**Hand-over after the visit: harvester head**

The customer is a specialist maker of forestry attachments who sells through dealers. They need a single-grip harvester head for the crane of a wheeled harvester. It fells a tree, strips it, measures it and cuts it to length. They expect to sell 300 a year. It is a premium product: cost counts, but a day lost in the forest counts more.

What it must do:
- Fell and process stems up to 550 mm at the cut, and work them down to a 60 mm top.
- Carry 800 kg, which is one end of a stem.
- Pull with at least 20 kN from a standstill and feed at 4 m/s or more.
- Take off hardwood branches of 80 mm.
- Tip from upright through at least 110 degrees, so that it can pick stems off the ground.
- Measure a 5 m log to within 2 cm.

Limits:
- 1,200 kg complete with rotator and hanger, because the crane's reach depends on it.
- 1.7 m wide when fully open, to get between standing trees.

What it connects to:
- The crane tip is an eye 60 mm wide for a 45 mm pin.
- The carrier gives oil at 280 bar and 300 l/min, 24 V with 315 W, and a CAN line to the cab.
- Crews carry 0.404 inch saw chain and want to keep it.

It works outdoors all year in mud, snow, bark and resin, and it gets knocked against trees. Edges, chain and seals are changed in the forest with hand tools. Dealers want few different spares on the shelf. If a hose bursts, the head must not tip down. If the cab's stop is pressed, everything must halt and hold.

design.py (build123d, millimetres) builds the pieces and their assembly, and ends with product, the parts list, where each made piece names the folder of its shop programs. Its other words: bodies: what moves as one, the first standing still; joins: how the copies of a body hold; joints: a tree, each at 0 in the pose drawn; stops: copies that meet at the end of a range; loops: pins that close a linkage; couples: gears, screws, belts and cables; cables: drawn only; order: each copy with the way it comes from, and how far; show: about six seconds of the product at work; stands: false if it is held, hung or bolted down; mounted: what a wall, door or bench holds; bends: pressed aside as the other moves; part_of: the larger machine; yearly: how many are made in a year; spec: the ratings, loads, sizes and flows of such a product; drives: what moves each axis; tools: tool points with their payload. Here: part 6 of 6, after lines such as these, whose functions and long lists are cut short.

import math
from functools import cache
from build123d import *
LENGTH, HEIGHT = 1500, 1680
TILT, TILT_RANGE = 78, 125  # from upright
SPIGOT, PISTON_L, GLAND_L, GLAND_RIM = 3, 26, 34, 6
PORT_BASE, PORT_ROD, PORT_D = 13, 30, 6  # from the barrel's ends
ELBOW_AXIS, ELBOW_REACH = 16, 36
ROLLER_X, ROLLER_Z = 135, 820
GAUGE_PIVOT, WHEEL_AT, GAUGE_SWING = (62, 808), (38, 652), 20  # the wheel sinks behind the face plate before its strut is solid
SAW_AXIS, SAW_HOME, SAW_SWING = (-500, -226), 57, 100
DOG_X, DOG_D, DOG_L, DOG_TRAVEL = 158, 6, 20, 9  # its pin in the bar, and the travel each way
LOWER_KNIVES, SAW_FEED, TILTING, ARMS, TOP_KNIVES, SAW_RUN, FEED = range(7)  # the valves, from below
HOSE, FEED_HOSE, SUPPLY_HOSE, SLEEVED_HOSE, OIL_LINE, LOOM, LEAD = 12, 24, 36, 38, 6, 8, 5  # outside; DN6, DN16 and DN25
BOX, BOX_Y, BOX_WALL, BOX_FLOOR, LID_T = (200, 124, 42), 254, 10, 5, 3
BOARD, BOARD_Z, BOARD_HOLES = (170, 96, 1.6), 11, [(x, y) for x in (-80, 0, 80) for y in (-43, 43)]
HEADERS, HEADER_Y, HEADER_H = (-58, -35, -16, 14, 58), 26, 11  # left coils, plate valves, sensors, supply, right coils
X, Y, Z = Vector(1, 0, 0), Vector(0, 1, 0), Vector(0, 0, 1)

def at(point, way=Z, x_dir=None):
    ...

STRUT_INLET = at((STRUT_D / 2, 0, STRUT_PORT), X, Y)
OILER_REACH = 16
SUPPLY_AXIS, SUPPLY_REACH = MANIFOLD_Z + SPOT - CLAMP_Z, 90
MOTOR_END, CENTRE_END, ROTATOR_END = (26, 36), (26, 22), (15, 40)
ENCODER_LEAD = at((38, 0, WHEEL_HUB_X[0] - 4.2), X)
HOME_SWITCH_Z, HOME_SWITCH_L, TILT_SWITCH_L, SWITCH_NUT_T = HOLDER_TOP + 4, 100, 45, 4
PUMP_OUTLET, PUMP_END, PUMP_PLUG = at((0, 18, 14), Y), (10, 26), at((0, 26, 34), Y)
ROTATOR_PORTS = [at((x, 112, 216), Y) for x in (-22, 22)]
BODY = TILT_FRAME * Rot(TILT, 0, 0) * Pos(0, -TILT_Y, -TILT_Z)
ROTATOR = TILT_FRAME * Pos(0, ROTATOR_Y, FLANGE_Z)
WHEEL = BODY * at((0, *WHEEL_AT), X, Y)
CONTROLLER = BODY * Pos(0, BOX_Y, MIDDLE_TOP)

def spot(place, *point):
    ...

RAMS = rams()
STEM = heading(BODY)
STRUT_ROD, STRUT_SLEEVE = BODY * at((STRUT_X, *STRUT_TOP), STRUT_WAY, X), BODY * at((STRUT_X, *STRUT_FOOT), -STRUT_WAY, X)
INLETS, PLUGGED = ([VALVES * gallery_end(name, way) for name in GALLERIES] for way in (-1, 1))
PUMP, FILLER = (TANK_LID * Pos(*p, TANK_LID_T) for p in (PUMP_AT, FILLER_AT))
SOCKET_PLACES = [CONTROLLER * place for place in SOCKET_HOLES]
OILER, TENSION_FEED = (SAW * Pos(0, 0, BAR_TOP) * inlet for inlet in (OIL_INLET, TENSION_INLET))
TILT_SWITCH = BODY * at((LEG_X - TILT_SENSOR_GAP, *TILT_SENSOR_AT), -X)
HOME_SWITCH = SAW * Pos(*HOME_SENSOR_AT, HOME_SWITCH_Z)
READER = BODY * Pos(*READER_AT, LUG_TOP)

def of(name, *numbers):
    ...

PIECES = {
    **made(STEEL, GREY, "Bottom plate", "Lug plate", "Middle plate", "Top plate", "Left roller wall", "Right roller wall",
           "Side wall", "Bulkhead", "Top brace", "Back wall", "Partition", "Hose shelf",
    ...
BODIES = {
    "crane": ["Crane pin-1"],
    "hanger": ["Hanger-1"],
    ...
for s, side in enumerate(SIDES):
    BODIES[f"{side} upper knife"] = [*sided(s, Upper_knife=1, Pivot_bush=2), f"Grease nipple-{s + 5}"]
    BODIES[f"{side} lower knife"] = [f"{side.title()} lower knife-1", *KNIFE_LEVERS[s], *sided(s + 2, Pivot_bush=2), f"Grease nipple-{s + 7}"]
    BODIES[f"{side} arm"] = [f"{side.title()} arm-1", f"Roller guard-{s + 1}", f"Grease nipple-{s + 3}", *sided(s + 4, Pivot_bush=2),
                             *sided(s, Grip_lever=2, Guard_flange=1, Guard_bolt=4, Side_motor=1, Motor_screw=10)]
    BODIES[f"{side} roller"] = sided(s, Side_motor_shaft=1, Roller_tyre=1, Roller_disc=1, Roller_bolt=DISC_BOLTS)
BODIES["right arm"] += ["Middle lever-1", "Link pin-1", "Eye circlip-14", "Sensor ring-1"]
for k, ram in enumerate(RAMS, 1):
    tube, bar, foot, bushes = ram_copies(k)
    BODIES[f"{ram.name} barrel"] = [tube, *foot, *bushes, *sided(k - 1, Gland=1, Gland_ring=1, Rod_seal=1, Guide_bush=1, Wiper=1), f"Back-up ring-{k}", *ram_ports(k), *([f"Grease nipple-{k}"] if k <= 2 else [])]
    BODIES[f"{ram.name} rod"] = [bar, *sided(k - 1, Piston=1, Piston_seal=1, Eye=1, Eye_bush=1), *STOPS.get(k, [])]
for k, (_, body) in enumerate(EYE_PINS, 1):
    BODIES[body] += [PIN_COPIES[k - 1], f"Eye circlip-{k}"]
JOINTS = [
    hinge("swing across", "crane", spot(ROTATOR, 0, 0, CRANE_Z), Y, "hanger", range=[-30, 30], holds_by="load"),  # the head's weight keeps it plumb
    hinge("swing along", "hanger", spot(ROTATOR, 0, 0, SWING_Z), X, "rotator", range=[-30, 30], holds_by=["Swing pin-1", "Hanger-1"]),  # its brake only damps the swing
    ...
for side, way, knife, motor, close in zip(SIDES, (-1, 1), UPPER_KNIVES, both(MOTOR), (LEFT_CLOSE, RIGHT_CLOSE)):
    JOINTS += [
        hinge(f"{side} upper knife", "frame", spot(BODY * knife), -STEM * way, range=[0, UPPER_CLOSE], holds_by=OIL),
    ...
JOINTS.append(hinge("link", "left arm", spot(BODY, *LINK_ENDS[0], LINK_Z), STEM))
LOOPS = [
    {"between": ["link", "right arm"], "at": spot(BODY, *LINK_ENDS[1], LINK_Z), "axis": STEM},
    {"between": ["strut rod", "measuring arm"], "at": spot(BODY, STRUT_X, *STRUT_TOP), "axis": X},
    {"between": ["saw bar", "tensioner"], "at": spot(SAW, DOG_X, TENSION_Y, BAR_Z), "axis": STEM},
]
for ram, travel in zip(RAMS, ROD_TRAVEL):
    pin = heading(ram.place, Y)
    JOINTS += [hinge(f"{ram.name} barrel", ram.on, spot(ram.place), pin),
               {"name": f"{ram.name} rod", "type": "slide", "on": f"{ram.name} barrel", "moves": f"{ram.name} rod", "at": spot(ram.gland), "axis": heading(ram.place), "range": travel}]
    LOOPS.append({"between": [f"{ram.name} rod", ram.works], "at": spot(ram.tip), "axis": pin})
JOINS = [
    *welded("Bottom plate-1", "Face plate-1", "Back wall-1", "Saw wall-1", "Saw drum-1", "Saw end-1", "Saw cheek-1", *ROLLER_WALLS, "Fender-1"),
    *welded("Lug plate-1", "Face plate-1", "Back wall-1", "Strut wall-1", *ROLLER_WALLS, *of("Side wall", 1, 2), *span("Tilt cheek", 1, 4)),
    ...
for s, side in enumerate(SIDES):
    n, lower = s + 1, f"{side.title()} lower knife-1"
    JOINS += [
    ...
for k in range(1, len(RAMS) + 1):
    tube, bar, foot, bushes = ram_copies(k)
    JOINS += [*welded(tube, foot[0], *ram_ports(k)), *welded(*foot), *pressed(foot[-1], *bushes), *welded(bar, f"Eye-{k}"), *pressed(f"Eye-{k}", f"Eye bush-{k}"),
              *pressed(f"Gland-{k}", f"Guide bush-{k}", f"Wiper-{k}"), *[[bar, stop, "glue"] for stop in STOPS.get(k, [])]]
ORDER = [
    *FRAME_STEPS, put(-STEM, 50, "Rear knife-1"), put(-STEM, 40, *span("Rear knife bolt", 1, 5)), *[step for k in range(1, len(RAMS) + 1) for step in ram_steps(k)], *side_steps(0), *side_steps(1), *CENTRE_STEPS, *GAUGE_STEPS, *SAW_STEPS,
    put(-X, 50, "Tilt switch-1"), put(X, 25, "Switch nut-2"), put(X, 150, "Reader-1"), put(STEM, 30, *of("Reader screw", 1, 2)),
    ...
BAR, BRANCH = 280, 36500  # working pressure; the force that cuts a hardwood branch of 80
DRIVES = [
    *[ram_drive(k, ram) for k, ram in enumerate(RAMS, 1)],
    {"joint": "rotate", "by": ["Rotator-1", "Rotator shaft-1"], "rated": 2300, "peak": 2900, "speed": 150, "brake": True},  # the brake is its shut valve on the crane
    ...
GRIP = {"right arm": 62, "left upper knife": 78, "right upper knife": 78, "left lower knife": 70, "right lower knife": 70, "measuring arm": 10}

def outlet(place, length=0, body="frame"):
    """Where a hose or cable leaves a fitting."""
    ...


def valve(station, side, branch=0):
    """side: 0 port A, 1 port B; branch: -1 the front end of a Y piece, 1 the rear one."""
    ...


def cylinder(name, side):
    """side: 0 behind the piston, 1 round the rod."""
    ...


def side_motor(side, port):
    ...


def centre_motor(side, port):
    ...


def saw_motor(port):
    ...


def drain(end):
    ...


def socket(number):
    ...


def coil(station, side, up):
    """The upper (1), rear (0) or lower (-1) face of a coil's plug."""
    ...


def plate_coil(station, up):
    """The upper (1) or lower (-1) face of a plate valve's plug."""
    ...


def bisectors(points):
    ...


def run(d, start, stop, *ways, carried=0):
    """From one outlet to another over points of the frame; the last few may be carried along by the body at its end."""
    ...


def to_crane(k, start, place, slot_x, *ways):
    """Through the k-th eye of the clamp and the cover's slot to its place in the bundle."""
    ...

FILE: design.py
def to_rotator(k):
    """Rises behind the hanger and leaves to the right, for the crane's tip; in its protective sleeve."""
    points = [spot(ROTATOR, x + dx * k, y - dy * k, z) for x, y, z, dx, dy in (
        (-30, 325, 410, 42, 0), (-45, 180, 890, 24, 44), (15, 95, 1035, 62, -24), (265, 150, 1205, 52, -26), (390, 115, 1335, 44, 22), (425, 110, 1395, -32, 100))]
    start = outlet(ROTATOR * ROTATOR_PORTS[k], ROTATOR_END[1], "rotator")
    rows = zip(("rotator", *["crane"] * 4), points, bisectors([start[1], *points]))
    return {"d": SLEEVED_HOSE, "finish": "black rubber", "through": [list(row) for row in (start, *rows)]}


def pigtail(number, header):
    """From a socket's back to its header on the board."""
    top = CONTROLLER * at((HEADERS[header], HEADER_Y, BOARD_Z + BOARD[2] + HEADER_H), (math.copysign(1, number - 3.5), -0.2, 0.5))
    return run(3, outlet(SOCKET_PLACES[number] * at((0, 0, -BOX_WALL), -Z)), outlet(top))


PRESSURE, RETURN, LEAK = (outlet(p * at((0, 0, SUPPLY_AXIS), X), SUPPLY_REACH) for p in INLETS)
OIL_OUT, OIL_PLUG, OIL_IN = outlet(PUMP * PUMP_OUTLET, PUMP_END[1]), outlet(PUMP * PUMP_PLUG, 10), outlet(OILER, OILER_REACH, "bar holder")
STRUT_IN, TENSION_IN = outlet(STRUT_SLEEVE * STRUT_INLET * at((0, 0, ELBOW_AXIS), X), ELBOW_REACH, "strut sleeve"), outlet(TENSION_FEED, OILER_REACH, "bar holder")
ENCODER_PLUG, READER_PLUG = outlet(WHEEL * ENCODER_LEAD, 14, "measuring arm"), outlet(READER * at((0, 8, 8), Y))
HOME_PLUG, TILT_PLUG = outlet(HOME_SWITCH, HOME_SWITCH_L + 24), outlet(TILT_SWITCH, TILT_SWITCH_L + 24)

# Oil: 28 MPa and 300 l/min from the carrier's pump, over the DN25 pressure and return hoses, which a clamp on the frame holds, to the valve block.
#   The five motors' cases and the pilot valves drain into the block's leak gallery, and by a DN16 hose up the crane: 0.6 bar at 15 l/min.
#   Lower knives, saw swing, tilt, arms and upper knives have one proportional NG6 valve each, saw motor and feed one proportional NG16 valve each.
#   Knives, arms and saw swing: a proportional reducing valve sets the force by the stem's diameter and lets them give way; a shock valve relieves both ports.
#   Tilt: a counterbalance valve holds it. The float valve under that opens both sides to tank, so that the head falls with the tree and follows the stem.
#     A burst valve on each cylinder holds the head if a hose fails. At the tilt switch the valve slows the rods to 25 mm/s, and the buffers end the swing.
#   Measuring arm: its plunger shares the pressure that closes the arms, and presses the wheel on with 180 to 1200 N at 30 to 200 bar.
#   Saw: a flow regulator passes 210 l/min at most, which is 6500 rpm and 40 m/s of chain.
#     The 60 bar that bring the bar home also push it out with 680 N, and a check valve keeps the chain tight through the cut.
#   Feed: two branches, each a side motor in series with a centre motor; a counterbalance valve brakes and holds them. The rotator has its valve on the crane.
#     Oil into port A turns each motor clockwise, seen on its shaft; from the valve's port A all three rollers feed toward the saw.
#   DN16 and DN25 are compact 280 bar hose, which bends to a radius of 75 and 115; inside the frame every hose and lead wears a woven sleeve
# 24 V, 13 A at most, from the carrier over its emergency stop and door switch, with the CAN pair: supply cable, 16 A socket, J1, fuse F1 of 15 A.
#   A main switch and one high-side switch for each coil feed the valves and the oil pump over J2, J3 and J4; the coils return to ground.
#   Each pair of outputs has a 2.5 A fuse, under the sockets' 3 A a pole, and a shunt: the processor holds the set current and opens the main switch at a fault.
#   Without current every valve goes to its middle and the float valve shuts: cylinders and rollers are held, and the brake valve in its motor's block stops the saw.
# 24 V, 0.5 A for the sensors, fuse F2 and J5: length encoder, diameter reader, saw home switch and tilt switch, each on its own lead.
# 5 V, 0.1 A from the step-down converter U1: processor and CAN transceiver.
CABLES = [
    to_crane(0, PRESSURE, (19, 0), 19),
    to_crane(1, RETURN, (-19, 0), -17),
    to_crane(2, LEAK, (18, 31), 49),
    run(FEED_HOSE, centre_motor(0, 1), side_motor(0, 1), (-250, 125, 585), (-190, 75, 720), (-245, 40, 790), (-370, 30, 795), carried=1),
    run(FEED_HOSE, centre_motor(1, 0), side_motor(1, 0), (250, 115, 585), (190, 95, 705), (235, 65, 790), (370, 30, 800), carried=1),
    run(FEED_HOSE, valve(FEED, 1, -1), centre_motor(1, 1), (190, 315, 940), (160, 150, 805), (160, 105, 705), (175, 100, 640), (255, 90, 560)),
    run(FEED_HOSE, valve(FEED, 0, -1), side_motor(0, 0), (-165, 290, 775), (-200, 200, 730), (-345, 40, 835), carried=1),
    run(FEED_HOSE, valve(FEED, 0, 1), side_motor(1, 1), (-210, 325, 885), (-210, 255, 865), (-175, 190, 885), (-95, 165, 920), (5, 183, 920), (60, 173, 900),
        (205, 115, 815), (375, 30, 840), carried=1),
    run(FEED_HOSE, valve(FEED, 1, 1), centre_motor(0, 0), (210, 305, 900), (185, 210, 895), (100, 160, 910), (-5, 148, 910), (-135, 140, 855), (-180, 95, 650),
        (-260, 100, 555)),
    run(FEED_HOSE, valve(SAW_RUN, 0), saw_motor(0), (-170, 330, 775), (-180, 290, 685), (-195, 260, 620), (-225, 220, 570), (-335, 95, 490), (-385, 5, 430),
        (-430, -75, 380)),
    run(FEED_HOSE, valve(SAW_RUN, 1), saw_motor(1), (165, 330, 805), (145, 290, 735), (75, 270, 675), (-50, 255, 575), (-110, 245, 535), (-290, 200, 455), (-370, 80, 405),
        (-415, 10, 385)),
    run(HOSE, valve(LOWER_KNIVES, 0, 1), cylinder('left lower', 0), (-235, 280, 390)),
    run(HOSE, valve(LOWER_KNIVES, 0, -1), cylinder('right lower', 0), (-200, 380, 600), (-185, 315, 545)),
    run(HOSE, valve(LOWER_KNIVES, 1, -1), cylinder('left lower', 1), (210, 370, 580), (145, 290, 490), (-230, 240, 370)),
    run(HOSE, valve(LOWER_KNIVES, 1, 1), cylinder('right lower', 1), (250, 250, 385)),
    # The tilt's hoses leave the body beside the tilt axis, so that they keep their length.
    run(HOSE, valve(TILTING, 0, 1), cylinder('left tilt', 0), (-230, 390, 670), (-155, 260, 650), (-215, 180, 840), (-270, 450, 540), (-285, 535, 515), carried=2),
    run(HOSE, valve(TILTING, 0, -1), cylinder('right tilt', 0), (-210, 360, 725), (-160, 260, 710), (5, 305, 675), (210, 215, 755), (275, 370, 605), (275, 540, 585),
        carried=2),
    run(HOSE, valve(TILTING, 1, -1), cylinder('left tilt', 1), (230, 355, 765), (180, 255, 775), (40, 225, 765), (-75, 245, 760), (-210, 210, 745), (-270, 315, 565),
        (-275, 385, 515), carried=2),
    run(HOSE, valve(TILTING, 1, 1), cylinder('right tilt', 1), (240, 185, 935), (245, 120, 850), (260, 200, 755), (280, 410, 520), carried=1),
    run(HOSE, valve(TOP_KNIVES, 0, 1), cylinder('left upper', 0), (-230, 380, 985), (-200, 340, 1045), (-110, 275, 1095), (105, 120, 1155)),
    run(HOSE, valve(TOP_KNIVES, 0, -1), cylinder('right upper', 0), (-200, 400, 885), (-230, 370, 960), (-155, 245, 1200), (-135, 130, 1215), carried=1),
    run(HOSE, valve(TOP_KNIVES, 1, -1), cylinder('left upper', 1), (220, 360, 910), (125, 225, 1090)),
    run(HOSE, valve(TOP_KNIVES, 1, 1), cylinder('right upper', 1), (210, 410, 900), (200, 330, 1065), (125, 235, 1190), (50, 140, 1215), carried=2),
    run(HOSE, valve(SAW_FEED, 0, -1), cylinder('saw', 0), (-190, 400, 650), (-210, 375, 615), (-225, 320, 535), (-235, 275, 440), (-265, 260, 320), (-260, 185, 210),
        (-360, 120, 180), carried=2),
    run(HOSE, valve(SAW_FEED, 1), cylinder('saw', 1), (215, 420, 610), (220, 385, 530), (165, 310, 455), (110, 270, 400), (20, 220, 290), (-105, 160, 215), (-405, 25, 180)),
    run(HOSE, valve(ARMS, 0, -1), cylinder('grip', 0), (-205, 350, 785), (-115, 260, 730), (-50, 220, 715), (10, 205, 740), (70, 285, 940), (-5, 215, 975), carried=2),
    run(HOSE, valve(ARMS, 1), cylinder('grip', 1), (195, 370, 795), (175, 275, 775), (-70, 200, 760), (-80, 130, 845)),
    run(HOSE, drain(0), side_motor(0, 2), (-115, 275, 745), (-155, 255, 760), (-240, 5, 815), (-415, 60, 815), carried=2),
    run(HOSE, drain(1), side_motor(1, 2), (145, 255, 755), (210, 200, 770), (290, 45, 655), (340, 20, 665), (425, 55, 800), carried=1),
    run(HOSE, drain(2), saw_motor(2), (-95, 275, 555), (-260, 200, 495), (-430, 55, 395), (-480, 0, 280)),
    run(OIL_LINE, OIL_OUT, OIL_IN, (-130, 475, 405), (-160, 445, 380), (-180, 390, 345), (-210, 305, 290), (-235, 180, 225), (-265, 80, 190), (-555, -30, 120), carried=1),
    to_crane(3, socket(4), (10, -26), 65, (200, 305, 1060), (230, 380, 995), (185, 440, 815), (120, 450, 660)),
    run(LOOM, socket(3), coil(FEED, 0, 1), (-185, 320, 1075)),
    run(LOOM, socket(7), coil(FEED, 1, 1), (165, 335, 1075), (85, 580, 1105)),
    run(LEAD, socket(0), ENCODER_PLUG, (-155, 220, 1050), (-165, 220, 995), (-120, 185, 805)),
    run(LEAD, socket(1), HOME_PLUG, (-230, 185, 920), (-295, 135, 795), (-350, 85, 695), (-380, 55, 635), (-400, -10, 500), (-400, -65, 365)),
    run(LOOM, socket(2), plate_coil(TOP_KNIVES, 1), (-160, 300, 1060), (-145, 380, 1015)),
    run(LEAD, coil(LOWER_KNIVES, 0, -1), OIL_PLUG, (-70, 555, 525), (-60, 540, 480)),
    run(LEAD, socket(5), READER_PLUG, (150, 235, 1050), (175, 225, 1025), (260, 120, 710)),
    run(LEAD, socket(6), TILT_PLUG, (170, 260, 1050), (235, 235, 870)),
    run(HOSE, drain(3), centre_motor(0, 2), (-135, 275, 705), (-185, 225, 605), (-190, 125, 545)),
    run(HOSE, drain(4), centre_motor(1, 2), (185, 250, 730), (205, 225, 605), (190, 120, 540)),
    run(HOSE, valve(ARMS, 0, 1), STRUT_IN, (-210, 365, 800), (-150, 255, 780), (-60, 225, 780), (5, 205, 775)),
    run(OIL_LINE, valve(SAW_FEED, 0, 1), TENSION_IN, (-185, 415, 630), (-185, 355, 530), (-200, 315, 370), (-250, 235, 240), (-250, 105, 150), (-530, -60, 65), carried=1),
    *[to_rotator(k) for k in (0, 1)],
    *[run(LOOM, coil(station + 1, side, -1), coil(station, side, 0 if station == TOP_KNIVES else 1)) for side in (0, 1) for station in range(FEED)],
    *[run(LOOM, plate_coil(station + 1, -1), plate_coil(station, 1)) for station in range(TOP_KNIVES)],
    *[pigtail(number, header) for number, header in enumerate((2, 2, 1, 0, 3, 2, 2, 4))],
]

product = {
    "name": "Harvester head",
    "yearly": 300,
    "part_of": "forest harvester's crane",
    "stands": False,
    "mounted": ["Crane pin-1"],
    "pieces": PIECES,
    "bodies": BODIES,
    "joints": JOINTS,
    "loops": LOOPS,
    "joins": JOINS,
    "order": ORDER,
    "stops": [{"joint": "measuring arm", "at": 0, "between": ["Gauge arm-1", "Gauge stop-1"]}, {"joint": "measuring arm", "at": GAUGE_SWING, "between": ["Strut rod-1", "Strut sleeve-1"]},
              {"joint": "tensioner", "at": -DOG_TRAVEL, "between": ["Tension plunger-1", "Bar block-1"]}],
    "bends": [[buffer, "Tilt front-1"] for buffer in of("Tilt buffer", 1, 2)],
    "couples": [{"follows": "nose wheel", "drive": "sprocket", "between": ["Nose wheel-1", "Sprocket-1"], "belt": "Saw chain-1"}],
    "cables": CABLES,
    "drives": DRIVES,
    "tools": [{"on": "Face plate-1", "at": spot(BODY, 0, -200, ROLLER_Z), "payload_kg": 800}],  # one end of a stem
    "show": [
        {"move": {"tilt": -TILT, "rotate": 25, "swing across": 0, "swing along": 0}, "seconds": 1.2},
        {"move": GRIP, "seconds": 0.9},
        {"move": {"bar holder": SAW_SWING, "sprocket": 1800}, "seconds": 0.9},
        {"move": {"bar holder": 0, "sprocket": 2880, "tilt": 90 - TILT, "rotate": -30}, "seconds": 1.2},
        {"move": {"left roller": 540, "right roller": 540, "centre roller": 800, "measuring wheel": 1350}, "seconds": 1.5, "steady": True},
        {"move": {**dict.fromkeys(GRIP, 0), "tilt": 0, "rotate": 0}, "seconds": 1},
    ],
    "spec": {
        "grams": 1200000, "volts": 24, "watts": 315,
        "loads": [*[{"in": copy, "bar": BAR} for copy in ("Short barrel-1", "Long barrel-1", "Valve block-1")],
                  {"on": "Top knife-1", "newtons": BRANCH, "way": -STEM, "at": spot(BODY, 0, 0, LENGTH - 5)}],
        "flows": [{"of": "hydraulic oil", "bar": BAR, "bore": PORT_D - 1, "in": spot(ram.elbows[0], ELBOW_REACH - 3, 0, ELBOW_AXIS), "out": spot(ram.barrel, 0, 0, SPIGOT + 0.5)} for ram in RAMS],
    },
}
